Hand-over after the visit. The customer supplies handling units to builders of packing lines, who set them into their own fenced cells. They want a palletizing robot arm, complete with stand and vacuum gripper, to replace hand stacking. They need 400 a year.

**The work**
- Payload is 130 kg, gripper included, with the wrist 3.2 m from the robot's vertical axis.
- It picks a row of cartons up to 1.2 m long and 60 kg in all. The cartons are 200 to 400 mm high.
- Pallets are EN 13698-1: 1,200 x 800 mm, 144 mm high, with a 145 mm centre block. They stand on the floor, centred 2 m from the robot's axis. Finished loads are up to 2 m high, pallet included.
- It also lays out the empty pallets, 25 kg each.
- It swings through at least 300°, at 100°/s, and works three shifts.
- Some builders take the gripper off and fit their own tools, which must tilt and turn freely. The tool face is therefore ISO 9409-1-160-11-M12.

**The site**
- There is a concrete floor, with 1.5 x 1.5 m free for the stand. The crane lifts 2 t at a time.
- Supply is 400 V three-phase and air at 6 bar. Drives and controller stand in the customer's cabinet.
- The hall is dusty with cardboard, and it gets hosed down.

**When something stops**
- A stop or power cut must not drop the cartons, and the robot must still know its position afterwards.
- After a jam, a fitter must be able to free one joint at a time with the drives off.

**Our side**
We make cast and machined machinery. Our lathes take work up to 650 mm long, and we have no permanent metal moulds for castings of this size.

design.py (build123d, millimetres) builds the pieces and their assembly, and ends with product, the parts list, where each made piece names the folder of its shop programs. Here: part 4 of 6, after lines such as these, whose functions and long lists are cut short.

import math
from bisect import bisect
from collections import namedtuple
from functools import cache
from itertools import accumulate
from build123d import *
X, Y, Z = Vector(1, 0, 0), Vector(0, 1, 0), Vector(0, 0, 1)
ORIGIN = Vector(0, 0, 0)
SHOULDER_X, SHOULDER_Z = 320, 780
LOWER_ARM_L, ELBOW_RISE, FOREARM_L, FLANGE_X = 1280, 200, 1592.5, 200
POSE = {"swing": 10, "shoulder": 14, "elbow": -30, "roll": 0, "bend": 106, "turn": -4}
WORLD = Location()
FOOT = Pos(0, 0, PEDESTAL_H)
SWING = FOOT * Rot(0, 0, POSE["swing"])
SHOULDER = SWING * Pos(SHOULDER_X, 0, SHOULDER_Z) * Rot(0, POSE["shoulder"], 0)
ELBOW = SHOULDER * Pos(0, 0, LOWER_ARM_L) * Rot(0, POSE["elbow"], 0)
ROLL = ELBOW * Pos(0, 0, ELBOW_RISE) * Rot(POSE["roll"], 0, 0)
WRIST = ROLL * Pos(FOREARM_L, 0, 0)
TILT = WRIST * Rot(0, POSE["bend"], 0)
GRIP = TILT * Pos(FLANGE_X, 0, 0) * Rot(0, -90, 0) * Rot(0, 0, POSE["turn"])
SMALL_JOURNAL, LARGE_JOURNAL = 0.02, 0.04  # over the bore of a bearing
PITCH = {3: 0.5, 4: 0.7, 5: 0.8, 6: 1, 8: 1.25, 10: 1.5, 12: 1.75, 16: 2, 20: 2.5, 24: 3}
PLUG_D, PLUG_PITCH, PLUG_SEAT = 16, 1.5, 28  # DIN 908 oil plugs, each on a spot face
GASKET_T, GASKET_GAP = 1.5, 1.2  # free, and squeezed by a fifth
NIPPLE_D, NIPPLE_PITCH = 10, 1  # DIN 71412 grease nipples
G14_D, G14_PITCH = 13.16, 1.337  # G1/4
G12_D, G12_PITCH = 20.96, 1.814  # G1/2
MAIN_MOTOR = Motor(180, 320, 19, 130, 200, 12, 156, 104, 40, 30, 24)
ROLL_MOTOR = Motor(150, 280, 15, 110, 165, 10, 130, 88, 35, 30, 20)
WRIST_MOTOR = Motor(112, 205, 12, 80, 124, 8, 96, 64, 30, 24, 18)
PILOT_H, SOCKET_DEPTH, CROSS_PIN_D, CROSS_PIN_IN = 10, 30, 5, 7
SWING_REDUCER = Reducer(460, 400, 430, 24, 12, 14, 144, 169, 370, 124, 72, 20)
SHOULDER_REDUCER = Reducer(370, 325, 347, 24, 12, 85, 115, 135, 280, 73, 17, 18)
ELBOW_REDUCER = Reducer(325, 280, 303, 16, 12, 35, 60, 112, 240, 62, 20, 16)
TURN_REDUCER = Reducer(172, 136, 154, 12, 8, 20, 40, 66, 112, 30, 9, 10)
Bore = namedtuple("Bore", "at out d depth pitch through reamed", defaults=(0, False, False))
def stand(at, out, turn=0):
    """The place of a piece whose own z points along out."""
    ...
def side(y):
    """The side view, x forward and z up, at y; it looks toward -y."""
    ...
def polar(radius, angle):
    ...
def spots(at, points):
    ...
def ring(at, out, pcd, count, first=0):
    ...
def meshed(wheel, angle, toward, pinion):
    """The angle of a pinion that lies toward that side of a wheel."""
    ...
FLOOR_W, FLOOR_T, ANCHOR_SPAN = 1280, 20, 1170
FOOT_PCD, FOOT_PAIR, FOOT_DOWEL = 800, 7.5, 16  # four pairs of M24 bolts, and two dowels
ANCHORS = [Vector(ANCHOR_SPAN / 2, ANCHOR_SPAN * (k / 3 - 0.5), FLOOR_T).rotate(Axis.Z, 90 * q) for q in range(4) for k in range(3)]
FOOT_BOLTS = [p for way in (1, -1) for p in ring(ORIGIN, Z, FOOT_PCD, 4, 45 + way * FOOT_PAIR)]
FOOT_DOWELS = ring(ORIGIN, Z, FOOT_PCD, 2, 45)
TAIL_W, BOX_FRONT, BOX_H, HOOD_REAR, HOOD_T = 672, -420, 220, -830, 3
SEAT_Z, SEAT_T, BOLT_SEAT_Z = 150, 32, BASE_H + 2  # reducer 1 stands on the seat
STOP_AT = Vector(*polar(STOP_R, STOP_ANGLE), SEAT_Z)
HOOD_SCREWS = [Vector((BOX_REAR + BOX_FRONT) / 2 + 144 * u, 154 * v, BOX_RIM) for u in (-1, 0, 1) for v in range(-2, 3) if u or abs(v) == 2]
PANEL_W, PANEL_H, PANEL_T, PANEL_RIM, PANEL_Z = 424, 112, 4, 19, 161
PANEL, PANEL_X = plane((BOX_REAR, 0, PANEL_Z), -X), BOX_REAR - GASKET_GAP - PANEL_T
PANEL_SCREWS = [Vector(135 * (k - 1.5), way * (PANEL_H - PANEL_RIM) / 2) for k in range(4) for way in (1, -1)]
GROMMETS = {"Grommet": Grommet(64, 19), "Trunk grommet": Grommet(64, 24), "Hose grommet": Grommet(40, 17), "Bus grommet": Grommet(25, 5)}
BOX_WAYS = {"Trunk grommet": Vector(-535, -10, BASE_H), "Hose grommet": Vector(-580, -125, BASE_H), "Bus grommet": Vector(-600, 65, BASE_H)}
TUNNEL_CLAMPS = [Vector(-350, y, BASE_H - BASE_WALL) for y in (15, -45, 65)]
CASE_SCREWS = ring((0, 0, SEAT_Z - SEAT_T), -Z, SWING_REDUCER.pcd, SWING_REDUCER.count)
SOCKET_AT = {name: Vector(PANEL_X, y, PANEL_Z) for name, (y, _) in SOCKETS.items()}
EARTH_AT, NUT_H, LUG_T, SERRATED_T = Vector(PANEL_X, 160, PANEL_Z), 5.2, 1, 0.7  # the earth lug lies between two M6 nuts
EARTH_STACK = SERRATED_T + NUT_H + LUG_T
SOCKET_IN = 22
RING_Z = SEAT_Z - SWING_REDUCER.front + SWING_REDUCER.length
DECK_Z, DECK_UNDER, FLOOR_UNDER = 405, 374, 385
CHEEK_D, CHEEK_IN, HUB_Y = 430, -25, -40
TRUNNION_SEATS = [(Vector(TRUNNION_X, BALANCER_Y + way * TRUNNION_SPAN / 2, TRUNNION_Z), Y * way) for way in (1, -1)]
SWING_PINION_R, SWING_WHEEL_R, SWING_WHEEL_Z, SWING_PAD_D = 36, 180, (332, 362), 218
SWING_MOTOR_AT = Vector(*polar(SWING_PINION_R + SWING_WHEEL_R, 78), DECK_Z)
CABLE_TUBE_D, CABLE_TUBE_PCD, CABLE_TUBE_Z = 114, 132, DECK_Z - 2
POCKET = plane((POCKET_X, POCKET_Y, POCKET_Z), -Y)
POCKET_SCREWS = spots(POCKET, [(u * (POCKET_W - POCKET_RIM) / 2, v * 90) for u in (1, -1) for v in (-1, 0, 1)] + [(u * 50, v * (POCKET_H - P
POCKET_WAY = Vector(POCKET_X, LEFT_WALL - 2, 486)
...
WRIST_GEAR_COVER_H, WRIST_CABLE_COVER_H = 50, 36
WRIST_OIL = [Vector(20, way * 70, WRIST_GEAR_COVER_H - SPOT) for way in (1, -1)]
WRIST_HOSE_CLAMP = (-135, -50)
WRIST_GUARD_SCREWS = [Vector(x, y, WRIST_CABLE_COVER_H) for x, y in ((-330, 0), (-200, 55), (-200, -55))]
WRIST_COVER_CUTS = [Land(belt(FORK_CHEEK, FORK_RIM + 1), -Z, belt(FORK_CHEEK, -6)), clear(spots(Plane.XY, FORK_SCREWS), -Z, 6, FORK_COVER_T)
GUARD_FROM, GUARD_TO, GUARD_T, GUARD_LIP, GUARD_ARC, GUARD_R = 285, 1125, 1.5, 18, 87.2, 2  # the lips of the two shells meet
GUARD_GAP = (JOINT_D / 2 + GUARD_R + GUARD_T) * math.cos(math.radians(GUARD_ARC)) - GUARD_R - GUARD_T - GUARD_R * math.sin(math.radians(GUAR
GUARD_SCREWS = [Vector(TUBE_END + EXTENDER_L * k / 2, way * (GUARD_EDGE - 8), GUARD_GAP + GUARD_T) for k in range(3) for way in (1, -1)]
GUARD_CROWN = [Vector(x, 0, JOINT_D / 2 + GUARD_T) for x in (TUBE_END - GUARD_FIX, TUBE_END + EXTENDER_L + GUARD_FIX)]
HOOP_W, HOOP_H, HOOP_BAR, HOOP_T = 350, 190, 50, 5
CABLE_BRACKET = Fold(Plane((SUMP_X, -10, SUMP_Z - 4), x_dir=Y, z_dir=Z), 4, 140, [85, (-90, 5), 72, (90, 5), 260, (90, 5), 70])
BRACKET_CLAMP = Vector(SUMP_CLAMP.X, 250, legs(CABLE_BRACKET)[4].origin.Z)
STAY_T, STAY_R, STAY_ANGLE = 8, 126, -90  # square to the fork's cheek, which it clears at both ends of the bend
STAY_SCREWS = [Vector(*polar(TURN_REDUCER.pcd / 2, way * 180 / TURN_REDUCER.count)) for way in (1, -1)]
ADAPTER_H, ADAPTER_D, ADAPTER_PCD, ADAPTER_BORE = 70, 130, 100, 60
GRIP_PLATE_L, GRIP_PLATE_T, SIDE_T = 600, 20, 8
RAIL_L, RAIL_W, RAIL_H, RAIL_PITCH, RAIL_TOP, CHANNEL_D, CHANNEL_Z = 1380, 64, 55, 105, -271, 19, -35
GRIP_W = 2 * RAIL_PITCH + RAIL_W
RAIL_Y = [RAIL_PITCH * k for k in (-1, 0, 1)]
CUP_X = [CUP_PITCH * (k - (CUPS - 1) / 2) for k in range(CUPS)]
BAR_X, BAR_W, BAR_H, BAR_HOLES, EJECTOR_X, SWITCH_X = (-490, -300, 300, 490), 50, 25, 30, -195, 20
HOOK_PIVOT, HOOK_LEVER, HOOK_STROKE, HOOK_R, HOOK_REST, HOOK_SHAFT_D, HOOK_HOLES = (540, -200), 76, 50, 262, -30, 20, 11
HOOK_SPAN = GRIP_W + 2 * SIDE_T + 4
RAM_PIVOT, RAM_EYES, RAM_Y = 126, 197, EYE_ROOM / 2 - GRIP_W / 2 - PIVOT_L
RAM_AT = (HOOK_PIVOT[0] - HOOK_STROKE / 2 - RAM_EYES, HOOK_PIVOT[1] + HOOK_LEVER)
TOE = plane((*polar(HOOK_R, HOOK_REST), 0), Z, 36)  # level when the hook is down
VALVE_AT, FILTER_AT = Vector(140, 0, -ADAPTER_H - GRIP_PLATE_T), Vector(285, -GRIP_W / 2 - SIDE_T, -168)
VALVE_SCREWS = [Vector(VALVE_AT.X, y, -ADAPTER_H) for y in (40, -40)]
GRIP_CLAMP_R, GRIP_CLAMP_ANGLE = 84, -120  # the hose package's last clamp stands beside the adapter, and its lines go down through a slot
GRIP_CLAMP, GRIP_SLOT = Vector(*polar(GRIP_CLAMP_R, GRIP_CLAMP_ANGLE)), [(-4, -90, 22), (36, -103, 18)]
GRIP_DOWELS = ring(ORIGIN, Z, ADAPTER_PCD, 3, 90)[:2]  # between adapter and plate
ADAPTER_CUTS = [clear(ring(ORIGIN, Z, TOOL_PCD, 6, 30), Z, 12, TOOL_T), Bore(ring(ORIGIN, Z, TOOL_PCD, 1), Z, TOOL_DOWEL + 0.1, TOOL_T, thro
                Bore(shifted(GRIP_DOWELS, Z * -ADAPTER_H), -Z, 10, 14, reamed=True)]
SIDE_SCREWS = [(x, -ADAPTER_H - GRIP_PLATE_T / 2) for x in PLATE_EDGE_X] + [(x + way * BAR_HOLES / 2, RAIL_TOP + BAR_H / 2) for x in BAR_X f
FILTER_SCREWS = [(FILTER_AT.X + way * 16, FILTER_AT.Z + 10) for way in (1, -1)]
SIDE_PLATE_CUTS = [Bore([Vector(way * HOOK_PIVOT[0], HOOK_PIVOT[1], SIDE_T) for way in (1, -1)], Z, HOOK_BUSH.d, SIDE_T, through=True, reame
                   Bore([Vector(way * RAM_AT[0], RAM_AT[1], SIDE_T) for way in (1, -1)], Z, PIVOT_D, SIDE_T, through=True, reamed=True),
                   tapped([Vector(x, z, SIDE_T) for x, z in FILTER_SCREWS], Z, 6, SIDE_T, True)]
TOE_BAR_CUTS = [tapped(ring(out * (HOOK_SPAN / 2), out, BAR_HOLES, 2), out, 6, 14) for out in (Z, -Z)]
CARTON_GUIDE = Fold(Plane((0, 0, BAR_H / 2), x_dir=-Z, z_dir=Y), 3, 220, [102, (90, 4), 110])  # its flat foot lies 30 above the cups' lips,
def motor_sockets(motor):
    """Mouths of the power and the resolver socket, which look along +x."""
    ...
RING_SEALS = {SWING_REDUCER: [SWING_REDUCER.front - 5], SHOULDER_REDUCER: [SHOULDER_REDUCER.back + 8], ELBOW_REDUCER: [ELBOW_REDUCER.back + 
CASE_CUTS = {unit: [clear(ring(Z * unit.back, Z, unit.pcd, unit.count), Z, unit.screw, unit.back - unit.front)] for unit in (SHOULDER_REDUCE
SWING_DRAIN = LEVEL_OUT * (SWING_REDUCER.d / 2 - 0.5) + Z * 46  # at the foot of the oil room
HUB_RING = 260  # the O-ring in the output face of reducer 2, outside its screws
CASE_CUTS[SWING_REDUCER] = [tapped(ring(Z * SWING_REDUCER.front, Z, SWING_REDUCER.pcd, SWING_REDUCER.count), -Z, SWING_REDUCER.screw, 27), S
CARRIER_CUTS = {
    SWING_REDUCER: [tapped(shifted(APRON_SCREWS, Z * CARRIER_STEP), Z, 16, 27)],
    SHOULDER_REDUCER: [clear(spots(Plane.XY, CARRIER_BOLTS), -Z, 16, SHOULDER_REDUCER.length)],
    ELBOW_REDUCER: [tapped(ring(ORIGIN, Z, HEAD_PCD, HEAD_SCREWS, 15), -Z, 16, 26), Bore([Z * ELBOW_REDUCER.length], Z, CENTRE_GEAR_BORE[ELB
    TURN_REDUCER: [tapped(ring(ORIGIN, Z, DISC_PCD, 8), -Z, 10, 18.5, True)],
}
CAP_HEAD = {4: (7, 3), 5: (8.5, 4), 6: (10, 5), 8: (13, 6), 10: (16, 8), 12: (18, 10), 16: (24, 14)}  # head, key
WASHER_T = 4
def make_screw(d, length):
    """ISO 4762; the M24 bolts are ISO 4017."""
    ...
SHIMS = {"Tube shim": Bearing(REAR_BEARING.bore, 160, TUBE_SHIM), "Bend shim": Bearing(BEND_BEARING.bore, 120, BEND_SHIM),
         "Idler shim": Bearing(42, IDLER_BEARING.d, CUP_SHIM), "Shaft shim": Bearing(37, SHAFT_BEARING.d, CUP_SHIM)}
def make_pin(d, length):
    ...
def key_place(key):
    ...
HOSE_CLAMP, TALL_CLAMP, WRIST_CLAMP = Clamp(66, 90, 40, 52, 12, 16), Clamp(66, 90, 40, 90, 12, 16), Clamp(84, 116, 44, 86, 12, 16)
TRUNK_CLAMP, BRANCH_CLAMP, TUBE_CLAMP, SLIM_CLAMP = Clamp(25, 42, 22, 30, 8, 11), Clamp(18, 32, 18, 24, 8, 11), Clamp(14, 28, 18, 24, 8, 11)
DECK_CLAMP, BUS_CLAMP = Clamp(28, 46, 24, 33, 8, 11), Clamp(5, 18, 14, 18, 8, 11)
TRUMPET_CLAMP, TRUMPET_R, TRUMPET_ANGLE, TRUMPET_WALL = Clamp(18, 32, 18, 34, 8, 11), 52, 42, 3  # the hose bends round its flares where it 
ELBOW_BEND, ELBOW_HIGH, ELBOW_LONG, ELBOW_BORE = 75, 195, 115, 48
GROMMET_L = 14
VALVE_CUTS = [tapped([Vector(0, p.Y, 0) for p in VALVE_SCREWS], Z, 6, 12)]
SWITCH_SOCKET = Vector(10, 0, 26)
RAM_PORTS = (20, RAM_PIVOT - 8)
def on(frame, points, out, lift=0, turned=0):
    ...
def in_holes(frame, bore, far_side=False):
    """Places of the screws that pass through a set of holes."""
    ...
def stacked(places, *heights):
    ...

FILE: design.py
IDLER_TURN = meshed(ROLL_WHEEL, POSE["roll"], IDLER_ANGLE, ROLL_PINION)
SECOND_TURN = meshed(BEND_WHEEL, POSE["bend"], 180, BEND_PINION)
FIRST_TURN = meshed(SECOND_WHEEL, SECOND_TURN, 180, SECOND_PINION)
TUBE, BARREL, IDLER = ROLL * stand(ORIGIN, X), ELBOW * stand(TUBE_AT, X), ELBOW * stand(IDLER_AT, X, IDLER_TURN)
SECOND, FIRST = WRIST * stand(X * SECOND_X, Y, SECOND_TURN), WRIST * stand(X * FIRST_X, Y, FIRST_TURN)
EXTENSION, DISH, FLANGE = TUBE * Pos(0, 0, TUBE_END), SWING * stand((SHOULDER_X, 0, SHOULDER_Z), Y), GRIP * stand(Z * FLANGE_X, -Z)
GEAR_LID, CABLE_RIM, TILT_RIM, BOARD_RIM = WRIST * stand(Y * GEAR_SIDE_Y, Y), WRIST * stand(Y * CABLE_SIDE_Y, -Y), TILT * stand(X * TILT_REAR, -X), SWING * stand(POCKET.origin, Y)
PANEL_SEAT = FOOT * PANEL.location
CABLE_LID, TILT_LID, BOARD_LID, PANEL_LID = stacked([CABLE_RIM, TILT_RIM, BOARD_RIM, PANEL_SEAT], GASKET_GAP)
GEAR_HUB, CABLE_HUB = TILT * stand(ORIGIN, Y), TILT * stand(ORIGIN, -Y)
LOCK_NUT = TUBE * Pos(0, 0, ROLL_WHEEL.z0 - NUT_W)
STAY = GRIP * stand(Z * (FLANGE_X - TURN_OUT_X + TURN_REDUCER.front), -Z, POSE["turn"] - STAY_ANGLE)
BOARDS = {board: BOARD_LID * Pos(0, board.y, -board.gap - BOARD_T) for board in (BRAKE_BOARD, MEASURE_BOARD)}
DRUM_END, EYE, CRANK_END = DRUM * stand(Z * (DRUM_REAR - END_COVER_T), -Z), ROD * Plane(Z * EYE_IN, x_dir=Z, z_dir=X).location, SHOULDER * stand(CRANK_AT, -Y)
HOOKS = [GRIP * Rot(0, 0, angle) * side(0).location * Pos(HOOK_PIVOT) for angle in (0, 180)]
RAMS = [GRIP * Plane((way * RAM_AT[0], RAM_Y, RAM_AT[1]), x_dir=Z, z_dir=X * way).location for way in (1, -1)]
HOSE_END = CABLE_LID * stand((*WRIST_HOSE_CLAMP, WRIST_CABLE_COVER_H), Z, 90)
HOSE_ELBOW = WRIST * Pos(WRIST_HOSE_CLAMP[0], CABLE_SIDE_Y - GASKET_GAP - WRIST_CABLE_COVER_H - WRIST_CLAMP.high, WRIST_HOSE_CLAMP[1])

Servo = namedtuple("Servo", "size number at rotor", defaults=(None,))
MOTORS = {"Main motor": MAIN_MOTOR, "Roll motor": ROLL_MOTOR, "Wrist motor": WRIST_MOTOR}

SERVOS = {
    "swing": Servo("Main motor", 1, SWING * stand(SWING_MOTOR_AT, Z)),
    "shoulder": Servo("Main motor", 2, DISH * stand(Z * SHOULDER_MOTOR_Y, Z, 90)),
    "elbow": Servo("Main motor", 3, ELBOW * stand(ELBOW_MOTOR_AT, Y, 90)),
    "roll": Servo("Roll motor", 1, ELBOW * stand(ROLL_MOTOR_AT, X, INPUT_ANGLE), ELBOW * stand(ROLL_MOTOR_AT, X, meshed(ROLL_IDLER, IDLER_TURN, INPUT_ANGLE, ROLL_INPUT))),
    "bend": Servo("Wrist motor", 1, WRIST * stand(BEND_MOTOR_AT, -Y, 180), WRIST * stand(BEND_MOTOR_AT, -Y, -meshed(FIRST_WHEEL, FIRST_TURN, 180, BEND_INPUT))),
    "turn": Servo("Wrist motor", 2, TILT * stand(TURN_MOTOR_AT, -X, 180)),
}
Gearbox = namedtuple("Gearbox", "unit case carrier pinion")  # pinion: pitch radius, its ends in the motor's frame, and the steps of its journal
JOURNAL_END = PINION_SEAT.Y + PINION_BEARING.width - ELBOW_MOTOR_AT.Y
GEARBOXES = {
    "swing": Gearbox(SWING_REDUCER, *stacked([FOOT, SWING], SEAT_Z - SWING_REDUCER.front), (SWING_PINION_R, *(z - DECK_Z for z in SWING_WHEEL_Z))),
    "shoulder": Gearbox(SHOULDER_REDUCER, DISH * Pos(0, 0, HUB_Y), SHOULDER * stand(HUB_AT, Y), (SHOULDER_REDUCER.sun, -51, -33)),
    "elbow": Gearbox(ELBOW_REDUCER, ELBOW * stand(Y * HEAD_Y, Y), SHOULDER * stand(HEAD_AT, Y), (ELBOW_PINION_R, *(y - ELBOW_MOTOR_AT.Y for y in ELBOW_WHEEL_Y),
                     (PINION_BEARING.bore + SMALL_JOURNAL, JOURNAL_END), (PINION_BEARING.bore + 6, JOURNAL_END + 6))),
    "turn": Gearbox(TURN_REDUCER, TILT * stand(X * TURN_OUT_X, -X, 15), GRIP * Pos(0, 0, FLANGE_X - TURN_OUT_X), (TURN_REDUCER.sun, -37, -27)),
}
BEARINGS = {
    "Front tube bearing": (FRONT_BEARING, on(BARREL, [Z * FRONT_BEARING_X], Z)),
    "Rear tube bearing": (REAR_BEARING, on(BARREL, [Z * REAR_BEARING_X], -Z)),
    "Idler bearing": (IDLER_BEARING, [IDLER * stand(Z * x - out * IDLER_BEARING.width, out) for x, out in zip(IDLER_X, (Z, -Z))]),
    "Bend bearing": (BEND_BEARING, [WRIST * stand(at - out * BEND_BEARING.width, out) for at, out in BEND_SEATS]),
    "Shaft bearing": (SHAFT_BEARING, [shaft * stand(Z * y - out * SHAFT_BEARING.width, out) for shaft in (SECOND, FIRST) for y, out in zip(SHAFT_Y, (Z, -Z))]),
    "Eye bearing": (EYE_BEARING, stacked([EYE], -EYE_BEARING.width / 2)),
    "Pinion bearing": (PINION_BEARING, on(ELBOW, [PINION_SEAT], Y)),
    "Input bearing": (INPUT_BEARING, on(ELBOW, [INPUT_SEAT], -X)),
}

Fixing = namedtuple("Fixing", "d length places")
GUIDE_X = BAR_X[1:3]
SIDE_FACES = [(GRIP * side(-GRIP_W / 2).location, Z * SIDE_T, Z), (GRIP * side(GRIP_W / 2 + SIDE_T).location, ORIGIN, -Z)]
SCREWS = {
    "Foot bolt": Fixing(24, 140, on(FOOT, FOOT_BOLTS, Z, BOLT_SEAT_Z + WASHER_T)),
    "Swing case screw": Fixing(12, 55, on(FOOT, CASE_SCREWS, -Z)),
    "Earth stud": Fixing(6, 20, on(FOOT, [EARTH_AT], -X)),
    "Connector plate screw": Fixing(6, 16, on(PANEL_LID, PANEL_SCREWS, Z, PANEL_T)),
    "Hood screw": Fixing(6, 16, on(FOOT, HOOD_SCREWS, Z, GASKET_GAP + HOOD_T)),
    "Swing flange screw": Fixing(16, 50, in_holes(SWING, SWING_FLANGE_CUTS[0])),
    "Frame screw": Fixing(12, 40, in_holes(SWING, SWING_FLANGE_CUTS[1], True)),
    "Blanking screw": Fixing(10, 12, [at for holes, out in BLANKS for at in on(SWING, holes, out)]),
    "Cable tube screw": Fixing(6, 20, on(SWING, CABLE_TUBE_SCREWS, Z)),
    "Board cover screw": Fixing(6, 16, on(SWING, POCKET_SCREWS, Y, GASKET_GAP + COVER_T)),
    "Button guard screw": Fixing(6, 16, in_holes(BOARD_LID * Pos(0, 0, COVER_T), BUTTON_GUARD_CUTS[0])),
    "Brake board screw": Fixing(4, 8, on(BOARDS[BRAKE_BOARD], board_holes(BRAKE_BOARD), -Z)),
    "Measurement board screw": Fixing(4, 8, on(BOARDS[MEASURE_BOARD], board_holes(MEASURE_BOARD), -Z)),
    "Shoulder carrier screw": Fixing(16, 160, in_holes(GEARBOXES["shoulder"].carrier, CARRIER_CUTS[SHOULDER_REDUCER][0], True)),
    "Shoulder case screw": Fixing(12, 90, in_holes(DISH, MOTOR_FLANGE_CUTS[0])),
    "Trunnion screw": Fixing(8, 25, [place for at, out in TRUNNION_SEATS for place in in_holes(SWING * stand(at, out), TRUNNION_PIN_CUTS[0])]),
    "Crank pin screw": Fixing(6, 20, in_holes(CRANK_END, CRANK_PIN_CUTS[0])),
    "Rod guide screw": Fixing(10, 35, in_holes(DRUM, ROD_GUIDE_CUTS[0])),
    "Balancer cover screw": Fixing(12, 35, on(DRUM_END, ring(ORIGIN, Z, DRUM_PCD, 8, 22.5), Z)),
    "Balancer cap screw": Fixing(6, 16, in_holes(DRUM_END, END_CAP_CUTS[0])),
    "Elbow carrier screw": Fixing(16, 55, on(GEARBOXES["elbow"].carrier, CARRIER_CUTS[ELBOW_REDUCER][0].at, -Z, HEAD_Y - RECESS_Y)),
    "Elbow case screw": Fixing(12, 45, in_holes(GEARBOXES["elbow"].case, CASE_CUTS[ELBOW_REDUCER][0], True)),
    "Gear cover screw": Fixing(8, 30, on(ELBOW, GEAR_CASE_SCREWS, -X, GEAR_COVER_T)),
    "Hoop screw": Fixing(6, 12, on(ELBOW, HOOP_SCREWS, Z, HOOP_T)),
    "Bracket screw": Fixing(8, 16, on(ELBOW, SUMP_SCREWS, -Z, CABLE_BRACKET.thick)),
    "Extender screw": Fixing(12, 45, in_holes(EXTENSION, EXTENDER_CUTS[0], True)),
    "Wrist screw": Fixing(12, 45, in_holes(EXTENSION, EXTENDER_CUTS[2], True)),
    "Guard screw": Fixing(6, 12, on(ROLL, GUARD_SCREWS, Z)),
    "Guard crown screw": Fixing(6, 10, on(ROLL, GUARD_CROWN, Z) + on(ROLL * Rot(180, 0, 0), GUARD_CROWN, Z)),
    "Elbow guard screw": Fixing(6, 12, on(ELBOW, ELBOW_GUARD_SCREWS, Z, GUARD_T)),
    "Wrist guard screw": Fixing(6, 12, on(CABLE_LID, WRIST_GUARD_SCREWS, Z, GUARD_T)),
    "Wrist gear cover screw": Fixing(6, 20, in_holes(GEAR_LID, WRIST_COVER_CUTS[1], True)),
    "Wrist cable cover screw": Fixing(6, 20, in_holes(CABLE_LID, WRIST_COVER_CUTS[1], True)),
    "Bend wheel screw": Fixing(10, 80, in_holes(GEAR_HUB, GEARS["bend_wheel"].cuts[0])),
    "Wrist trunnion screw": Fixing(10, 55, in_holes(CABLE_HUB, WRIST_TRUNNION_CUTS[0])),
    "Tilt cover screw": Fixing(6, 20, on(TILT, TILT_COVER_SCREWS, -X, GASKET_GAP + TILT_COVER_T)),
    "Turn case screw": Fixing(8, 35, on(STAY, ring(ORIGIN, Z, TURN_REDUCER.pcd, TURN_REDUCER.count, 15)[1:-1], Z)),
    "Stay screw": Fixing(8, 40, on(STAY, STAY_SCREWS, Z, STAY_T)),
    "Tool flange screw": Fixing(10, 25, in_holes(FLANGE, TOOL_DISC_CUTS[2])),
    "Adapter screw": Fixing(12, 35, in_holes(GRIP, ADAPTER_CUTS[0], True)),
    "Gripper plate screw": Fixing(12, 40, on(GRIP, ADAPTER_CUTS[2].at, -Z, GRIP_PLATE_T)),
    "Side plate screw": Fixing(8, 25, [plate * stand(face + Vector(x, z) + out * CARTON_GUIDE.thick * (out.Z < 0 and abs(abs(x) - GUIDE_X[1]) < BAR_HOLES), out) for plate, face, out in SIDE_FACES for x, z in SIDE_SCREWS]),
    "Rail screw": Fixing(8, 40, on(GRIP, [(x, y, RAIL_TOP + BAR_H) for x in BAR_X for y in RAIL_Y], Z)),
    "Valve screw": Fixing(6, 30, on(GRIP, VALVE_SCREWS, Z)),
    "Filter screw": Fixing(6, 55, on(GRIP, spots(side(FILTER_AT.Y - 48), FILTER_SCREWS), -Y)),
    "Hook shaft screw": Fixing(5, 20, [at for hook in HOOKS for out in (Z, -Z) for at in on(hook, ring(ORIGIN, Z, HOOK_HOLES, 2), out, HOOK_SPAN / 2 + SIDE_T)]),
    "Toe bar screw": Fixing(6, 20, [at for hook in HOOKS for bore in TOE_BAR_CUTS for at in on(hook * TOE.location, bore.at, bore.out, SIDE_T)]),
    **{f"{axis.capitalize()} motor screw": Fixing(motor.screw, round(2.5 * motor.screw + 5), on(servo.at, ring(Z * motor.flange, Z, motor.pcd, 4, 45), Z)) for axis, servo in SERVOS.items() for motor in [MOTORS[servo.size]]},
}
DOWELS = {  # each stands with its middle in the joint
    "Foot dowel": Fixing(FOOT_DOWEL, 40, on(FOOT, FOOT_DOWELS, Z)),
    "Gear cover dowel": Fixing(8, 24, on(ELBOW, GEAR_CASE_DOWELS, -X)),
    "Forearm dowel": Fixing(10, 24, on(EXTENSION, EXTENDER_CUTS[1].at + EXTENDER_CUTS[3].at, Z)),
    "Wrist cover dowel": Fixing(6, 16, on(WRIST, spots(side(GEAR_SIDE_Y), FORK_DOWELS), Y)),
    "Bend wheel dowel": Fixing(WHEEL_DOWEL, 2 * WHEEL_DOWEL_IN - 2, on(GEAR_HUB, WHEEL_DOWELS, Z, HUB_END)),
    "Tool dowel": Fixing(TOOL_DOWEL, 30, on(FLANGE, TOOL_HOLES[:1], Z)),
    "Gripper dowel": Fixing(10, 24, on(GRIP, GRIP_DOWELS, -Z, ADAPTER_H)),
    **{f"{size} pin": Fixing(CROSS_PIN_D, motor.shaft, [(s.rotor or s.at) * stand(Z * (CROSS_PIN_IN - motor.nose), X) for s in SERVOS.values() if s.size == size]) for size, motor in MOTORS.items()},
}

PLACES = {
    "Column half": [Pos(0, 0, FLOOR_T) * Rot(0, 0, angle) for angle in (0, 180)],
    "Floor anchor": on(WORLD, ANCHORS, Z),
    "Foot washer": on(FOOT, FOOT_BOLTS, Z, BOLT_SEAT_Z),
    "Power socket": on(FOOT, [SOCKET_AT["power"]], -X),
    "Signal socket": on(FOOT, [SOCKET_AT["bus"], SOCKET_AT["user"]], -X),
    "Air bulkhead": on(FOOT, [SOCKET_AT["air"]], -X),
    "Earth washer": on(FOOT, [EARTH_AT, EARTH_AT + X * EARTH_STACK], X, PANEL_T),
    "Earth nut": on(FOOT, [EARTH_AT, EARTH_AT + X * EARTH_STACK], X, PANEL_T + SERRATED_T),
    "Power socket nut": on(FOOT, [SOCKET_AT["power"]], X, PANEL_T),
    "Socket nut": on(FOOT, [SOCKET_AT[name] for name in ("bus", "user", "air")], X, PANEL_T),
    "Stop pin": on(FOOT, [STOP_AT], Z),
    "Stop peg": [SHOULDER * stand(SHOULDER_PEG_AT, Y), ELBOW * stand(ELBOW_PEG_AT, -Y)],
    "Damper": [SWING * stand(*place[:2]) for place in SWING_DAMPERS + SHOULDER_DAMPERS] + [SHOULDER * stand(*place[:2]) for place in ELBOW_DAMPERS],
    "Oil plug": on(SWING, FRAME_OIL, Y) + [ELBOW * stand(*port) for port in ELBOW_OIL] + on(ELBOW, GEAR_COVER_OIL, -X) + on(GEAR_LID, WRIST_OIL, Z) + [TILT * stand(*port) for port in TILT_OIL]
                + on(DISH, SHOULDER_OIL, Z) + on(SWING, [SWING_LEVEL], Y) + on(GEARBOXES["swing"].case, [SWING_DRAIN], LEVEL_OUT),
    "Trunk clamp": on(FOOT, TUNNEL_CLAMPS[:1], -Z) + on(SHOULDER, [ARM_CLAMP], -Y, turned=90) + on(ELBOW, [SUMP_CLAMP], -Z, turned=90),
    "Deck clamp": on(SWING, DECK_CLAMPS[:1], Z, turned=-40),
    "Bus clamp": on(FOOT, TUNNEL_CLAMPS[2:], -Z) + on(SWING, DECK_CLAMPS[3:], Z),
    "Branch clamp": on(FOOT, TUNNEL_CLAMPS[1:2], -Z) + on(SWING, DECK_CLAMPS[1:2], Z, turned=30) + on(SWING, DECK_CLAMPS[2:3], Z, turned=90) + on(ELBOW, [BRACKET_CLAMP], -Z, turned=90)
                    + on(GRIP, [GRIP_CLAMP], Z, -ADAPTER_H, GRIP_CLAMP_ANGLE + 90),
    "Trumpet clamp": on(STAY, [X * STAY_R], Z, STAY_T, -90),
    "Tube clamp": on(ELBOW, [GEAR_COVER_CLAMP], -X, turned=90) + on(WRIST, [NECK_CLAMP], Y),
    "Clamp nut": on(ELBOW, [BRACKET_CLAMP], Z, CABLE_BRACKET.thick),
    "Slim clamp": on(WRIST, [CHEEK_CLAMP], -Y) + on(CABLE_HUB, [TRUNNION_CLAMP], Z, turned=CARRIER_ANGLE + 90),
    "Hose clamp": on(SWING, [FRAME_HOSE_CLAMP], -Y) + on(SHOULDER, ARM_HOSE_CLAMPS, -Y, turned=90),
    "Tall hose clamp": on(ELBOW, [ELBOW_HOSE_CLAMP], Z, turned=90),
    "Wrist hose clamp": [HOSE_END],
    "Grommet": on(SWING, [POCKET_WAY], Y, 4),
    **{name: on(FOOT, [at], Z) + on(SWING, [BUS_WAY], Y, 4) * (name == "Bus grommet") for name, at in BOX_WAYS.items()},
    "Short standoff": on(BOARD_LID * Pos(0, BRAKE_BOARD.y), board_holes(BRAKE_BOARD), Z),
    "Long standoff": on(BOARD_LID * Pos(0, MEASURE_BOARD.y), board_holes(MEASURE_BOARD), Z),
    "Button cap": on(BOARD_LID, COVER_BUTTONS, Z),
    "Trunnion pin": [SWING * stand(*seat) for seat in TRUNNION_SEATS],
    "Trunnion bush": [DRUM * stand(out * DRUM_BOSS, out) for out in (X, -X)],
    "Grease nipple": [SWING * stand(*seat) * Pos(0, 0, TRUNNION_PIN[-1][1]) for seat in TRUNNION_SEATS],
    "Rod bush": [DRUM * stand(Z * WIPER_SEAT, Z), DRUM * stand(Z * GUIDE_TAIL, -Z)],
    "Rod wiper": stacked([DRUM], WIPER_SEAT),
    "Cable tube O-ring": stacked([SWING], *TUBE_RINGS),
    "Hub O-ring": stacked([GEARBOXES["shoulder"].carrier], RING_GROOVE / 2),
    "Lock nut screw": [LOCK_NUT * stand(bore.at[0] - bore.out * bore.depth, bore.out) for bore in NUT_CUTS],
    "Tube shim": stacked([TUBE], ROLL_SHOULDER),
    "Bend shim": stacked([CABLE_HUB], FORK_WALL_Y),
    "Idler shim": stacked(BEARINGS["Idler bearing"][1], -CUP_SHIM),
    "Shaft shim": stacked(BEARINGS["Shaft bearing"][1], -CUP_SHIM),
    "Bend seal": on(WRIST, [Y * BEND_SEAL_Y], Y),
    "Eye spacer": [EYE * stand(out * (EYE_BEARING.width / 2), out) for out in (Z, -Z)],
    "Roll wheel key": [TUBE * key_place(ROLL_KEY)],
    "Idler key": [IDLER * key_place(IDLER_KEY)],
    "Second wheel key": [SECOND * key_place(SECOND_KEY)],
    "Wrist key": [FIRST * key_place(FIRST_KEY)],
    "Frame O-ring": stacked([SWING], RING_Z - RING_GROOVE / 2),
    "Forearm guard": [ROLL * Rot(angle, 0, 0) for angle in (0, 180)],
    "Guard nut": on(ROLL, GUARD_SCREWS, -Z, 2 * (GUARD_GAP + GUARD_T)),
    "Side plate": [plate for plate, _, _ in SIDE_FACES],
    "Cross bar": on(GRIP, [(x, 0, RAIL_TOP) for x in BAR_X], Z),
    "Vacuum rail": on(GRIP, [(0, y, RAIL_TOP) for y in RAIL_Y], Z),
    "Rail plug": [GRIP * stand(out * (RAIL_L / 2) + Vector(0, y, RAIL_TOP + CHANNEL_Z), out) for out in (X, -X) for y in RAIL_Y],
    "Ejector": on(GRIP, [(EJECTOR_X, y, RAIL_TOP) for y in RAIL_Y], Z),
    "Vacuum switch": on(GRIP, [(SWITCH_X, y, RAIL_TOP) for y in RAIL_Y], Z),
    "Suction cup": on(GRIP, [(x, y, RAIL_TOP - RAIL_H) for y in RAIL_Y for x in CUP_X], Z),
    "Carton guide": on(GRIP, [(x, GRIP_W / 2 + SIDE_T, RAIL_TOP + BAR_H / 2) for x in GUIDE_X], Z),
    "Hook shaft": HOOKS,
    "Hook bush": [plate * stand(p - Z * SIDE_T + face, out) for plate, face, out in SIDE_FACES for p in SIDE_PLATE_CUTS[0].at],
    "Hook arm": stacked(HOOKS, (HOOK_SPAN + SIDE_T) / 2, -(HOOK_SPAN + SIDE_T) / 2),
    "Toe bar": [hook * TOE.location for hook in HOOKS],
    "Air cylinder body": RAMS,
    "Air cylinder rod": RAMS,
    **dict.fromkeys(["Cylinder spacer", "Cylinder pivot"], on(GRIP, [(way * RAM_AT[0], -GRIP_W / 2, RAM_AT[1]) for way in (1, -1)], -Y)),
    **dict.fromkeys(["Lever spacer", "Lever pivot"], on(GRIP, [(way * (RAM_AT[0] + RAM_EYES), -HOOK_SPAN / 2, RAM_AT[1]) for way in (1, -1)], -Y)),
    **{name: fixing.places for name, fixing in SCREWS.items()},
    **{name: stacked(fixing.places, -fixing.length / 2) for name, fixing in DOWELS.items()},
    **{f"{name} {ring_} ring": places for name, (_, places) in BEARINGS.items() for ring_ in ("outer", "inner")},
}
PLACES["Pivot nut"] = [at * Rot(180, 0, 0) for at in PLACES["Cylinder pivot"] + PLACES["Lever pivot"]]
for size, motor in MOTORS.items():
    servos = [servo for servo in SERVOS.values() if servo.size == size]
    faces_ = [servo.at for servo in servos]
    PLACES |= {f"{size} {part}": faces_ for part in ("housing", "stator", "brake", "resolver")}
    PLACES |= {f"{size} rotor": [servo.rotor or servo.at for servo in servos], f"{size} bearing": stacked(faces_, 0.04 * motor.length, 0.68 * motor.length), f"{size} O-ring": stacked(faces_, -PILOT_H / 2)}
for axis, (unit, case, carrier, _) in GEARBOXES.items():
    parts = {"case": [case], "carrier": [carrier], "bearing": stacked([case], 0.22 * unit.length, 0.7 * unit.length), "disc": stacked([carrier], 0.35 * unit.length, 0.53 * unit.length),
             "crank": on(carrier, ring(ORIGIN, Z, 2 * unit.crank, 3), Z), "pinion": [SERVOS[axis].at], "O-ring": stacked([case], *RING_SEALS[unit])}
    PLACES |= {f"{axis.capitalize()} reducer {part}": places for part, places in parts.items()}


def each(name, piece):
    return [at * piece for at in PLACES[name]]


def screws(name):
    return each(name, make_screw(*SCREWS[name][:2]))


def dowels(name):
    return each(name, make_pin(*DOWELS[name][:2]))


def point(frame, *p):
    return [round(c, 4) for c in (frame * Pos(Vector(*p))).position]


def way(frame, *v):
    return [round(c, 7) for c in (frame * Pos(Vector(*v))).position - frame.position]

# ---------------------------------------------------------------- harnesses
# The controller stands in a cabinet of its own, with the fuses of all rails; its stop button opens the contactors of the drives and drops RELEASE.
#   400 V, three phases for each motor from its drive (14, 14, 14, 9, 5 and 5 A): power socket, arm harness, the motor's power plug
#   24 V, 4.1 A for the brakes: power socket, arm harness, brake board (RELEASE, or a button and its transistor), the motor's power plug
#   24 V, 0.4 A and RS-422: bus socket, bus cable, measurement board, which excites and reads each resolver by a screened cable
#   24 V, 0.3 A for the five valves and three vacuum switches, and air at 6 bar: user socket and air coupling, hose package, filter, valve terminal
# The ejectors' valves are open without current, so a stop or a power cut does not drop the cartons.
SCREENED = "6x0.14 screened twisted robot cable with drain wire"


def plug(copy, kind, frame, at, out, **ways):
    return {"on": copy, "by": kind, "at": point(frame, at), **{word: way(frame, v) for word, v in {"out": out, **ways}.items()}}


def panel_plug(name, copy, kind):
    return plug("Connector plate-1", kind, FOOT, SOCKET_AT[name] + X * SOCKET_IN, X) | {"drawn": copy}


def board_plug(board, ref):
    return {"board": f"{board} board-1", "ref": ref, "out": way(BOARD_LID, Y)}


def motor_plugs(k, servo):
    motor, copy = MOTORS[servo.size], f"{servo.size} housing-{servo.number}"
    kinds, ways = (("Mini-Fit 2x3", "Micro-Fit 2x4"), {"row": Z}) if motor is WRIST_MOTOR else (("M23 6", "M17 8"), {"exit": -Z} if k == 1 else {})
    return {f"{end} {k}": plug(copy, kind, servo.at, mouth, X, **ways) | {"keyed": "by a numbered label"} for end, kind, mouth in zip(("motor", "resolver"), kinds, motor_sockets(motor))}


def clamps(name, clamp, **numbers):
    return {hold: {"by": f"{name}-{k}", "at": point(PLACES[name][k - 1], Z * clamp.high), "along": way(PLACES[name][k - 1], X)} for hold, k in numbers.items()}


def breakout(frame, at, out):
    return {"at": point(frame, at), "along": way(frame, out)}


def via(frame, *points):
    return [point(frame, p) for p in points]


def run(start, length, end, *points, cover=None):
    return {"via": [start, length, *(p for some_ in points for p in some_), end], **({"cover": cover} if cover else {})}


def motor_wires(k, mm2, amps):
    phases = [[f"{name}{k}", f"power.{4 * k - 4 + pin}", f"motor {k}.{pin}", f"{mm2} mm2 flex 600 V {colour}", amps * (name != "PE")]
              for pin, (name, colour) in enumerate((("U", "brown"), ("V", "black"), ("W", "grey"), ("PE", "green-yellow")), 1)]
    return phases + [[f"BRAKE{k}", f"brakes.{9 + k}", f"motor {k}.5", "0.5 mm2 flex 600 V red", BRAKE_AMPS[k - 1]], ["GND", f"brakes.{2 + k}", f"motor {k}.6", "0.5 mm2 flex 600 V blue", BRAKE_AMPS[k - 1]]]


def resolver_cable(k):
    """Three pairs; the screen's drain wire is sleeved, and crimped into a pin of its own at both ends."""
    socket, first = divmod(4 * (k - 1), 12)
    nets, colours = RESOLVER_SOCKETS[socket][1], ("white", "brown", "green", "yellow", "grey", "pink", "black")
    pins = [first + pair + row for pair in (1, 2, 3) for row in (12, 0)] + [first + 4]
    return {"kind": SCREENED, "d": 5 if k < 5 else 4, "from": f"resolvers {socket + 1}", "to": f"resolver {k}",
            "cores": [[nets[pin - 1], str(pin), str(n), colour, 0.05] for n, (pin, colour) in enumerate(zip(pins, colours), 1)]}


def box_way(name):
    return {"by": f"{name}-1", **breakout(FOOT, BOX_WAYS[name] - Z * (GROMMET_L / 2 - 1), Z)}


def valve_cable(start, end):
    nets = ["24V", "0V", *(f"VALVE{k}" for k in range(1, 6)), *(f"HELD{k}" for k in range(1, 4))]
    colours = ("brown", "blue", "white", "green", "pink", "yellow", "black", "grey", "red", "violet")
    return {"kind": "orange 10x0.14 robot cable", "d": 6, "from": start, "to": end, "cores": [[net, str(pin), str(pin), colour, 0.3] for pin, (net, colour) in enumerate(zip(nets, colours), 1)]}


def switch_lead(k, length):
    ends = {"switch": plug(f"Vacuum switch-{k}", "M8 3", PLACES["Vacuum switch"][k - 1], SWITCH_SOCKET, X),
            "input": plug("Valve terminal-1", "M8 3", GRIP, VALVE_AT + Vector(0, 24 * k - 48, -92), -Z) | {"keyed": "by a numbered label"}}
    cores = [[net, pin, pin, colour, 0.03] for pin, net, colour in (("1", "24V", "brown"), ("3", "0V", "blue"), ("4", f"HELD{k}", "black"))]  # IEC 61076-2-104
    return {"name": f"Switch lead {k}", "ends": ends, "runs": [run("switch", length, "input")], "cables": [{"kind": "3x0.14 cable", "d": 3.5, "from": "switch", "to": "input", "cores": cores}]}


def air_line(name, d, start, length, end, *points):
    ends = {word: plug(copy, "fitting", *place) for word, (copy, *place) in (("in", start), ("out", end))}
    return {"name": name, "ends": ends, "runs": [run("in", length, "out", via(GRIP, *points))], "cables": [{"kind": "blue PU hose", "d": d, "from": "in", "to": "out"}]}


WRIST_COIL = [(108, -150), *((100 - 5 * k, 60 * k - 100) for k in range(7)), (55, 315)]  # radius and angle: the leads of motor 6 cross axis 5 in a coil under the cable cover
ARM_HARNESS = {
    "name": "Arm", "after": "Guard nut-6",
    "ends": {"power": panel_plug("power", "Power socket-1", "M40 28"),
             "earth": plug("Earth stud-1", "ring M6", FOOT, EARTH_AT + X * (PANEL_T + SERRATED_T + NUT_H), -Y, row=X),
             "brakes": board_plug("Brake", "J1"), "resolvers 1": board_plug("Measurement", "J2"), "resolvers 2": board_plug("Measurement", "J3") | {"keyed": "by a coloured sleeve"},
             **{end: row for k, servo in enumerate(SERVOS.values(), 1) for end, row in motor_plugs(k, servo).items()}},
    "holds": {"box": box_way("Trunk grommet"), **clamps("Trunk clamp", TRUNK_CLAMP, tunnel=1, arm=2, sump=3), **clamps("Deck clamp", DECK_CLAMP, deck=1),
              **clamps("Branch clamp", BRANCH_CLAMP, cheek=3, bracket=4), **clamps("Tube clamp", TUBE_CLAMP, gears=1, neck=2), **clamps("Slim clamp", SLIM_CLAMP, fork=1, trunnion=2),
              "pocket": {"by": "Grommet-1", **breakout(SWING, POCKET_WAY, Y)}},
    "runs": [
        run("power", 220, "box", cover="sleeve"),
        run("earth", 350, "box", via(FOOT, (-690, 100, 185), (-600, 60, 190), (-545, 10, 170))),
        run("box", 235, "tunnel", via(FOOT, (-475, 0, 30)), cover="sleeve"),
        # the trunk and the pocket's branch enter the deck clamp side by side, so that phases, brake wires and resolver cables all run straight through it
        run("tunnel", 925, "deck", via(FOOT, (-150, 15, 45), (-20, 15, 120), (10, 15, 280)), via(SWING, (12, 10, 430), (20, -35, 490), (50, -90, 470)), cover="sleeve"),
        run("deck", 495, "pocket", via(SWING, (30, -100, 428), (-40, -105, 417), (-130, -75, 417), (-205, 0, 460)), cover="sleeve"),
        *(run("pocket", length, end) for end, length in (("brakes", 160), ("resolvers 1", 125), ("resolvers 2", 125))),
        run("deck", 560, "cheek", via(SWING, (140, -168, 438), (195, -165, 425), (210, -115, 425), (175, -55, 458), MOTOR_WAY, (170, 110, 458)), cover="sleeve"),
        run("cheek", 310, "motor 1", via(SWING, (178, 300, 510)), cover="sleeve"),
        run("cheek", 305, "resolver 1", via(SWING, (168, 275, 500))),
        run("cheek", 360, "motor 2", via(SWING, (240, 380, 460)), cover="sleeve"),
        run("cheek", 395, "resolver 2", via(SWING, (270, 380, 460))),
        run("deck", 840, "arm", via(SWING, (125, -200, 455), (220, -230, 475), (310, -190, 600)), via(SHOULDER, (10, -170, 0), (55, -145, 150)), cover="sleeve"),
        run("arm", 1750, "sump", via(SHOULDER, (40, -200, 450), (-40, -280, 700), (-70, -285, 870), (-65, -225, 960), (-90, -140, 900), (-90, -115, 760), (-10, -115, 720), (50, -135, 860), (120, -140, 1060)), cover="sleeve"),
        run("sump", 340, "bracket", via(ELBOW, (40, 20, -235), (40, 80, -292)), cover="sleeve"),
        run("bracket", 270, "motor 3", via(ELBOW, (55, 385, -285)), cover="sleeve"),
        run("bracket", 295, "resolver 3", via(ELBOW, (85, 385, -285))),
        run("bracket", 725, "motor 4", via(ELBOW, (120, 390, -290), (225, 440, -100), (190, 445, 80)), cover="orange sleeve"),
        run("bracket", 685, "resolver 4", via(ELBOW, (130, 380, -290), (225, 415, -100), (195, 420, 70))),
        run("sump", 650, "gears", via(ELBOW, (0, 30, -215), (-130, 110, -170), (-255, 170, 10)), cover="sleeve"),
        run("gears", 1845, "neck", via(ELBOW, (-285, 160, 255), (-365, 80, 280), (-355, 10, 215), (-250, 0, 200), (400, 0, 190), (950, -20, 200)), cover="sleeve"),
        run("neck", 250, "motor 5", cover="sleeve"),
        run("neck", 250, "resolver 5"),
        run("neck", 390, "fork", via(WRIST, (-402, -50, 10), (-349, -100, 20), (-302, -140, 22)), cover="sleeve"),
        run("fork", 838, "trunnion", via(WRIST, *((x, -142, z) for r, angle in WRIST_COIL for x, z in [polar(r, angle)])), cover="sleeve"),
        run("trunnion", 105, "motor 6"),
        run("trunnion", 125, "resolver 6"),
    ],
    "wires": [["PE", "power.28", "earth.1", "4 mm2 flex 600 V green-yellow"],
              *(wire for k, size in enumerate(((4, 14), (4, 14), (4, 14), (2.5, 9), (1, 5), (1, 5)), 1) for wire in motor_wires(k, *size)),
              *([net, f"power.{25 + k}", f"brakes.{BRAKE_SOCKET[1].index(net) + 1}", f"0.75 mm2 flex 600 V {colour}", sum(BRAKE_AMPS)] for k, (net, colour) in enumerate((("+24V", "red"), ("RELEASE", "orange"), ("GND", "blue"))))],
    "cables": [*map(resolver_cable, range(1, 7))],
}
BUS_CABLE = {
    "name": "Bus", "after": ARM_HARNESS["after"],
    "ends": {"bus": panel_plug("bus", "Signal socket-1", "M17 12"), "link": board_plug("Measurement", "J1")},
    "holds": {"box": box_way("Bus grommet"), **clamps("Bus clamp", BUS_CLAMP, tunnel=1, deck=2), "pocket": {"by": "Bus grommet-2", **breakout(SWING, BUS_WAY, Y)}},
    "runs": [
        run("bus", 150, "box"),
        run("box", 290, "tunnel", via(FOOT, (-550, 65, 45))),
        run("tunnel", 890, "deck", via(FOOT, (-160, 50, 55), (-40, 35, 120), (-25, 25, 280)), via(SWING, (-25, 20, 410), (-60, -10, 445), (-120, -85, 440))),
        run("deck", 305, "pocket", via(SWING, (-270, -80, 430), (-288, 10, 460))),
        run("pocket", 122, "link"),
    ],
    "cables": [{"kind": SCREENED, "d": 5, "from": "bus", "to": "link",
                "cores": [[net, str(pin), str(pin), colour, 0.4] for pin, (net, colour) in enumerate(zip(BUS_SOCKET[1], ("brown", "yellow", "pink", "black", "white", "green", "grey")), 1)]}],
}
ROLL_LOOP = [(130, 220, 415), (0, 310, 410), (-150, 230, 395), (-150, 60, 370), (0, -20, 352)]  # the reserve for axis 4 lies on the elbow housing and pays out through the hoop
# The reserve for axis 6 lies round the adapter in two loose turns, like a clock spring; they close to three or open to one
TURN_COIL = [(*polar(min(STAY_R + 20 * k, 270 - 12 * k), STAY_ANGLE + 45 * k), max(3 - 7 * k, -50)) for k in range(1, 15)]
HOSE_PACKAGE = {
    "name": "Hose package", "after": "Adapter screw-6",
    "ends": {"air": plug("Air bulkhead-1", "fitting", FOOT, SOCKET_AT["air"] + X * SOCKET_IN, X), "user": panel_plug("user", "Signal socket-2", "M17 12") | {"keyed": "by its coding ring"},
             "filter": plug("Air filter-1", "fitting", GRIP, FILTER_AT + Vector(-24, -30, 0), -X), "valves": plug("Valve terminal-1", "M12 12", GRIP, VALVE_AT + Vector(-35, -65, -45), -Y)},
    "holds": {"box": box_way("Hose grommet"), **clamps("Branch clamp", BRANCH_CLAMP, tunnel=1, deck=2, tool=5), **clamps("Trumpet clamp", TRUMPET_CLAMP, stay=1), **clamps("Hose clamp", HOSE_CLAMP, frame=1, low=2, high=3),
              **clamps("Tall hose clamp", TALL_CLAMP, elbow=1), "wrist": {"by": "Hose elbow-1", **breakout(HOSE_ELBOW, (35 - ELBOW_LONG, 0, ELBOW_HIGH), X)}},
    "runs": [
        run("air", 175, "box"),
        run("user", 175, "box"),
        run("box", 290, "tunnel", via(FOOT, (-520, -100, 35)), cover="sleeve"),
        run("tunnel", 1065, "deck", via(FOOT, (-160, -35, 50), (-35, -20, 120), (-15, -20, 280)), via(SWING, (-10, -20, 420), (-5, -90, 470), (-50, -170, 445)), cover="sleeve"),
        run("deck", 760, "frame", via(SWING, (-280, -265, 435), (-400, -278, 440), (-500, -345, 520), (-480, -370, 655)), cover="sleeve"),
        run("frame", 930, "low", via(SWING, (0, -372, 690), (230, -365, 830)), cover="conduit 50"),
        run("low", 725, "high", via(SHOULDER, (-80, -425, 640)), cover="conduit 50"),
        run("high", 1100, "elbow", via(SHOULDER, (-158, -478, 1140), (-215, -478, 1275), (-225, -420, 1460), (-160, -320, 1580)), via(ELBOW, (165, -100, 415)), cover="conduit 50"),
        run("elbow", 2300, "wrist", via(ELBOW, *ROLL_LOOP, (HOOP_X, -60, 365), (400, -100, 365)), via(ROLL, (750, -200, 150)), via(HOSE_ELBOW, (-380, 0, ELBOW_HIGH)), cover="conduit 36"),
        run("wrist", 780, "stay", via(HOSE_ELBOW, (-22, 0, 173), (0, 0, 80), (0, 0, -40)), via(GRIP, (-130, -280, 10), (-170, -200, 0), (-90, -140, 3)), cover="orange spiral"),
        run("stay", 1850, "tool", via(GRIP, *TURN_COIL), cover="orange spiral"),
        run("tool", 395, "filter", via(GRIP, (25, -106, -80), (75, -140, -150), (160, -185, -168))),
        run("tool", 290, "valves", via(GRIP, (12, -104, -80), (40, -150, -135), (80, -175, -135))),
    ],
    "cables": [{"kind": "orange PU hose", "d": 12, "from": "air", "to": "filter"}, valve_cable("user", "valves")],
}
HARNESSES = [
    ARM_HARNESS, BUS_CABLE, HOSE_PACKAGE, *(switch_lead(k, length) for k, length in enumerate((155, 112, 155), 1)),
    air_line("Air feed", 12, ("Air filter-1", GRIP, FILTER_AT + Vector(24, -30, 0), X), 555, ("Valve terminal-1", GRIP, VALVE_AT + Vector(60, 40, -40), X), (400, -160, -150), (450, -60, -135), (380, 30, -130)),
    *(air_line(f"Ejector line {k}", 10, ("Valve terminal-1", GRIP, VALVE_AT + Vector(-60, 24 * k - 24, -45), -X), 300, (f"Ejector-{k}", at, (45, 0, 18), X)) for k, at in enumerate(PLACES["Ejector"], 1)),
    *(air_line(f"Front cylinder line {k + 1}", 6, ("Valve terminal-1", GRIP, VALVE_AT + Vector(45 - 15 * k, -65, -52), -Y), 355 + 100 * k, ("Air cylinder body-1", RAMS[0], (15, 0, z), X), (200, -200, -90), (280 + 50 * k, -190, -50)) for k, z in enumerate(RAM_PORTS)),
    *(air_line(f"Rear cylinder line {k + 1}", 6, ("Valve terminal-1", GRIP, VALVE_AT + Vector(-60, -30 - 20 * k, -52), -X), 515 + 80 * k, ("Air cylinder body-2", RAMS[1], (15, 0, z), X), (-100, -150, -140), (-270 - 50 * k, -180, -55)) for k, z in enumerate(RAM_PORTS)),
]


# ---------------------------------------------------------------- parts list
IRON, ALLOY, STEEL, GEAR_STEEL, PLATE = "ductile iron", "aluminium A356", "mild steel S235", "case-hardening steel 16MnCr5", "aluminium 6061-T6"
WHITE, BRIGHT, BLACKENED, ANODISED = "#eeeeec paint", "steel", "blackened steel", "aluminium"


def threads(cuts):
    return [{"male": False, "d": f.d, "pitch": f.pitch, "from": point(WORLD, p), "to": point(WORLD, Vector(p) - f.out * f.depth)} for f in cuts if isinstance(f, Bore) and f.pitch for p in f.at]


def stud(d, z0, z1, pitch=None, male=True):
    return {"male": male, "d": d, "pitch": pitch or PITCH[d], "from": [0, 0, z0], "to": [0, 0, z1]}


def made(material, finish, *names):
    return {name: {"folder": name.lower().replace(" ", "_"), "material": material, "finish": finish} for name in names}


def bought(name, finish=BRIGHT, material="steel", grams=None, **more):
    return {"bought": name, "finish": finish, "material": material, **({"grams": round(grams)} if grams else {}), **more}


def clamp_entry(kind, clamp, finish="black plastic"):
    return bought(f"{kind} {clamp.bore} mm, hinged, on an M{clamp.stud} stud", finish, "PA6", threads=[stud(clamp.stud, 0, -clamp.length)])


PIECES = {
    **made(STEEL, WHITE, "Floor plate", "Column half", "Top plate", "Connector hood", "Connector plate", "Board cover", "Balancer cover", "Cable bracket"),
    **made(IRON, WHITE, "Base", "Frame", "Lower arm", "Elbow housing", "Wrist fork", "Tilt housing", "Motor flange", "Balancer housing", "Tube shaft", "Arm extender"),
    **made(IRON, BRIGHT, "Rod guide"),
    **made(ALLOY, ANODISED, "Cable tube"),
    **made(ALLOY, WHITE, "Gear cover", "Wrist gear cover", "Wrist cable cover", "Tilt cover"),
    **made(GEAR_STEEL, BRIGHT, *(name.replace("_", " ").capitalize() for name in GEARS)),
    **made("steel C45", BRIGHT, "Wrist trunnion", "Tool flange", "Rod eye", "Eye spacer", "Balancer piston", "Hook shaft"),
    **made("steel C45", WHITE, "Swing flange"),
    **made("alloy steel 42CrMo4", BRIGHT, "Stop peg", "Pull rod", "Trunnion pin", "Crank pin"),
    **made("alloy steel 42CrMo4", BLACKENED, "Stop pin"),
    **made("spring steel", BLACKENED, *SPRINGS),
    **made("stainless steel 304", "stainless steel", "Forearm guard", "Elbow guard", "Wrist guard", "Hose hoop", "Hose stay", "Carton guide"),
    **made(PLATE, ANODISED, "Balancer cap", "Gripper adapter", "Hook arm", "Button guard"),
    **made(PLATE, "dark grey paint", "Gripper plate", "Side plate", "Cross bar", "Toe bar"),
    **made("aluminium 6063-T6", ANODISED, "Vacuum rail"),
    **made("rubber NBR", "black rubber", "Hood gasket", "Connector plate gasket", "Board cover gasket", "Wrist cover gasket", "Tilt cover gasket"),
    **made("FR4", "green plastic", "Brake board", "Measurement board"),
    **{name: {"bought": f"ISO{4762 if d in CAP_HEAD else 4017} M{d}x{length} {12.9 if d in CAP_HEAD else 8.8} with thread lock", "finish": BLACKENED} for name, (d, length, _) in SCREWS.items()},
    "Earth stud": {"bought": "ISO4762 M6x20", "finish": "zinc steel"},
    "Earth washer": bought("serrated lock washer DIN 6798 A 6.4", "zinc steel"),
    **{name: {"bought": f"ISO2338 {d}x{length}"} for name, (d, length, _) in DOWELS.items()},
    **{f"{size} pin": bought(f"roll pin {CROSS_PIN_D} x {motor.shaft} to ISO 8752", BLACKENED, "spring steel") for size, motor in MOTORS.items()},
    "Bend wheel dowel": bought(f"hardened dowel pin {WHEEL_DOWEL} m6 x {DOWELS['Bend wheel dowel'].length} to ISO 8734", material="bearing steel 100Cr6"),
    "Foot washer": {"bought": "ISO7089 M24"},
    "Guard nut": {"bought": "ISO7040 M6"},
    "Pivot nut": {"bought": "ISO7040 M6"},
    "Earth nut": {"bought": "ISO4032 M6"},
    "Clamp nut": {"bought": "ISO4032 M8 with thread lock"},
    "Frame O-ring": {"bought": f"ORING {APRON_RING}x3"},
    "Cable tube O-ring": {"bought": f"ORING {CABLE_TUBE_D - 5}x3"},
    "Hub O-ring": {"bought": f"ORING {HUB_RING}x3"},
    "Floor anchor": bought("bonded anchor M24 with nut and washer", BLACKENED),
    "Power socket": bought("round power socket, 28 poles, 630 V 20 A, M50x1.5", ANODISED, "aluminium", 180, threads=[stud(50, 0, -SOCKET_IN, 1.5)]),
    "Signal socket": bought("round signal socket M17, 12 poles, bulkhead M20x1.5", "chrome", "brass", 45, threads=[stud(20, 0, -SOCKET_IN, 1.5)]),
    "Air bulkhead": bought("bulkhead air coupling M20x1.5 for 12 mm hose", "brass", "brass", 60, threads=[stud(20, 0, -SOCKET_IN, 1.5)]),
    "Power socket nut": bought("brass lock nut M50x1.5", "chrome", "brass", threads=[stud(50, 0, 5, 1.5, False)]),
    "Socket nut": bought("brass lock nut M20x1.5", "chrome", "brass", threads=[stud(20, 0, 5, 1.5, False)]),
    "Damper": bought("stop buffer 36 x 18, polyurethane, M10 stud", "black rubber", "rubber", 45, threads=[stud(10, 0, -14)]),
    "Oil plug": bought("screw plug DIN 908 M16x1.5 with seal", BLACKENED, threads=[stud(PLUG_D, 0, -12, PLUG_PITCH)]),
    "Rail plug": bought("screw plug DIN 908 G1/2 with seal", BLACKENED, threads=[stud(G12_D, 0, -14, G12_PITCH)]),
    "Trunk clamp": clamp_entry("cable clamp", TRUNK_CLAMP),
    "Deck clamp": clamp_entry("cable clamp", DECK_CLAMP),
    "Bus clamp": clamp_entry("cable clamp", BUS_CLAMP),
    "Branch clamp": clamp_entry("cable clamp", BRANCH_CLAMP),
    "Trumpet clamp": clamp_entry("dress pack clamp with two trumpets,", TRUMPET_CLAMP),
    "Tube clamp": clamp_entry("cable clamp", TUBE_CLAMP),
    "Slim clamp": clamp_entry("cable clamp", SLIM_CLAMP),
    "Hose clamp": clamp_entry("conduit clamp", HOSE_CLAMP),
    "Tall hose clamp": clamp_entry("conduit clamp with reducer", TALL_CLAMP),
    "Wrist hose clamp": clamp_entry("conduit clamp", WRIST_CLAMP, ANODISED),
    "Hose elbow": bought("conduit elbow 90 degrees, NW 36", "dark grey plastic", "PA6"),
    "Hose protector": bought("conduit protector sleeve with two wear rings, NW 36", "black rubber", "rubber NBR"),
    **{name: bought(f"split cable grommet {d} x {bore}", "black rubber", "rubber NBR") for name, (d, bore) in GROMMETS.items()},
    "Button cap": bought(f"sealing cap with plunger for a {BUTTON_D} mm hole", "black rubber", "silicone"),
    **{name: bought(f"hexagon standoff M4 x {board.gap}, male and female", "brass", "brass", threads=[stud(4, 0, COVER_T), stud(4, -board.gap, 9 - board.gap, male=False)])
       for name, board in (("Short standoff", BRAKE_BOARD), ("Long standoff", MEASURE_BOARD))},
    "Trunnion bush": bought("flanged bronze bush 45 x 51 x 29", "bronze", "bronze"),
    "Rod bush": bought("bronze bush 45 x 51 x 40 with graphite plugs", "bronze", "bronze"),
    "Rod wiper": bought("rod wiper 45 x 55 x 7, press-in", "black rubber", "rubber NBR"),
    "Grease nipple": bought("grease nipple DIN 71412 A M10x1", "zinc steel", threads=[stud(NIPPLE_D, 0, -5.5, NIPPLE_PITCH)]),
    "Bend seal": bought("radial shaft seal 100 x 120 x 10, FKM", "black rubber", "rubber FKM", 50),
    "Hook bush": bought("flanged composite bush 20 x 23 x 9.5", "bronze", "bronze"),
    "Front seal": bought("radial shaft seal 180 x 215 x 15, FKM", "black rubber", "rubber FKM", 190),
    "Rear seal": bought("radial shaft seal 110 x 130 x 12, FKM", "black rubber", "rubber FKM", 60),
    "Lock nut": bought("precision lock nut M115x2, 145 x 32, for three radial locking screws", threads=[stud(NUT_THREAD, 0, NUT_W, NUT_PITCH, False), *threads(NUT_CUTS)]),
    "Lock nut screw": bought(f"set screw M{NUT_SCREW}x{NUT_SCREW_L} with brass pad and thread lock", BLACKENED, threads=[stud(NUT_SCREW, NUT_SCREW_L, 0)]),
    **{name: bought(f"shim rings DIN 988 {shim.bore} x {shim.d}, a pack of {shim.width} as measured") for name, shim in SHIMS.items()},
    **{name: bought(f"parallel key DIN 6885 A {key.w} x {key.h} x {key.length}") for name, key in (("Roll wheel key", ROLL_KEY), ("Idler key", IDLER_KEY), ("Second wheel key", SECOND_KEY), ("Wrist key", FIRST_KEY))},
    "Valve terminal": bought("valve terminal 24 V, 1 W a coil: three 3/2 valves, normally open, two 5/2 valves, three sensor inputs, M12 plug", "#1d4f7c plastic", "aluminium", 1600, threads=threads(VALVE_CUTS)),
    "Air filter": bought("compressed air filter with bowl, G3/8, 10 bar", ANODISED, "aluminium", 320),
    "Ejector": bought("vacuum ejector with silencer, G1/4, 200 l/min, -85 kPa", "black plastic", "aluminium", 210, threads=[stud(G14_D, 0, -10, G14_PITCH)]),
    "Vacuum switch": bought("vacuum switch 24 V PNP, set to -50 kPa, G1/4, M8 plug", "#e8501e plastic", "aluminium", 40, threads=[stud(G14_D, 0, -10, G14_PITCH)]),
    "Suction cup": bought("bellows suction cup 50 mm, 2.5 folds, silicone, 66 N, on a G1/4 nipple whose check valve shuts if the cup is uncovered", "#a8202c plastic", "silicone", 42, threads=[stud(G14_D, 0, 9.5, G14_PITCH)]),
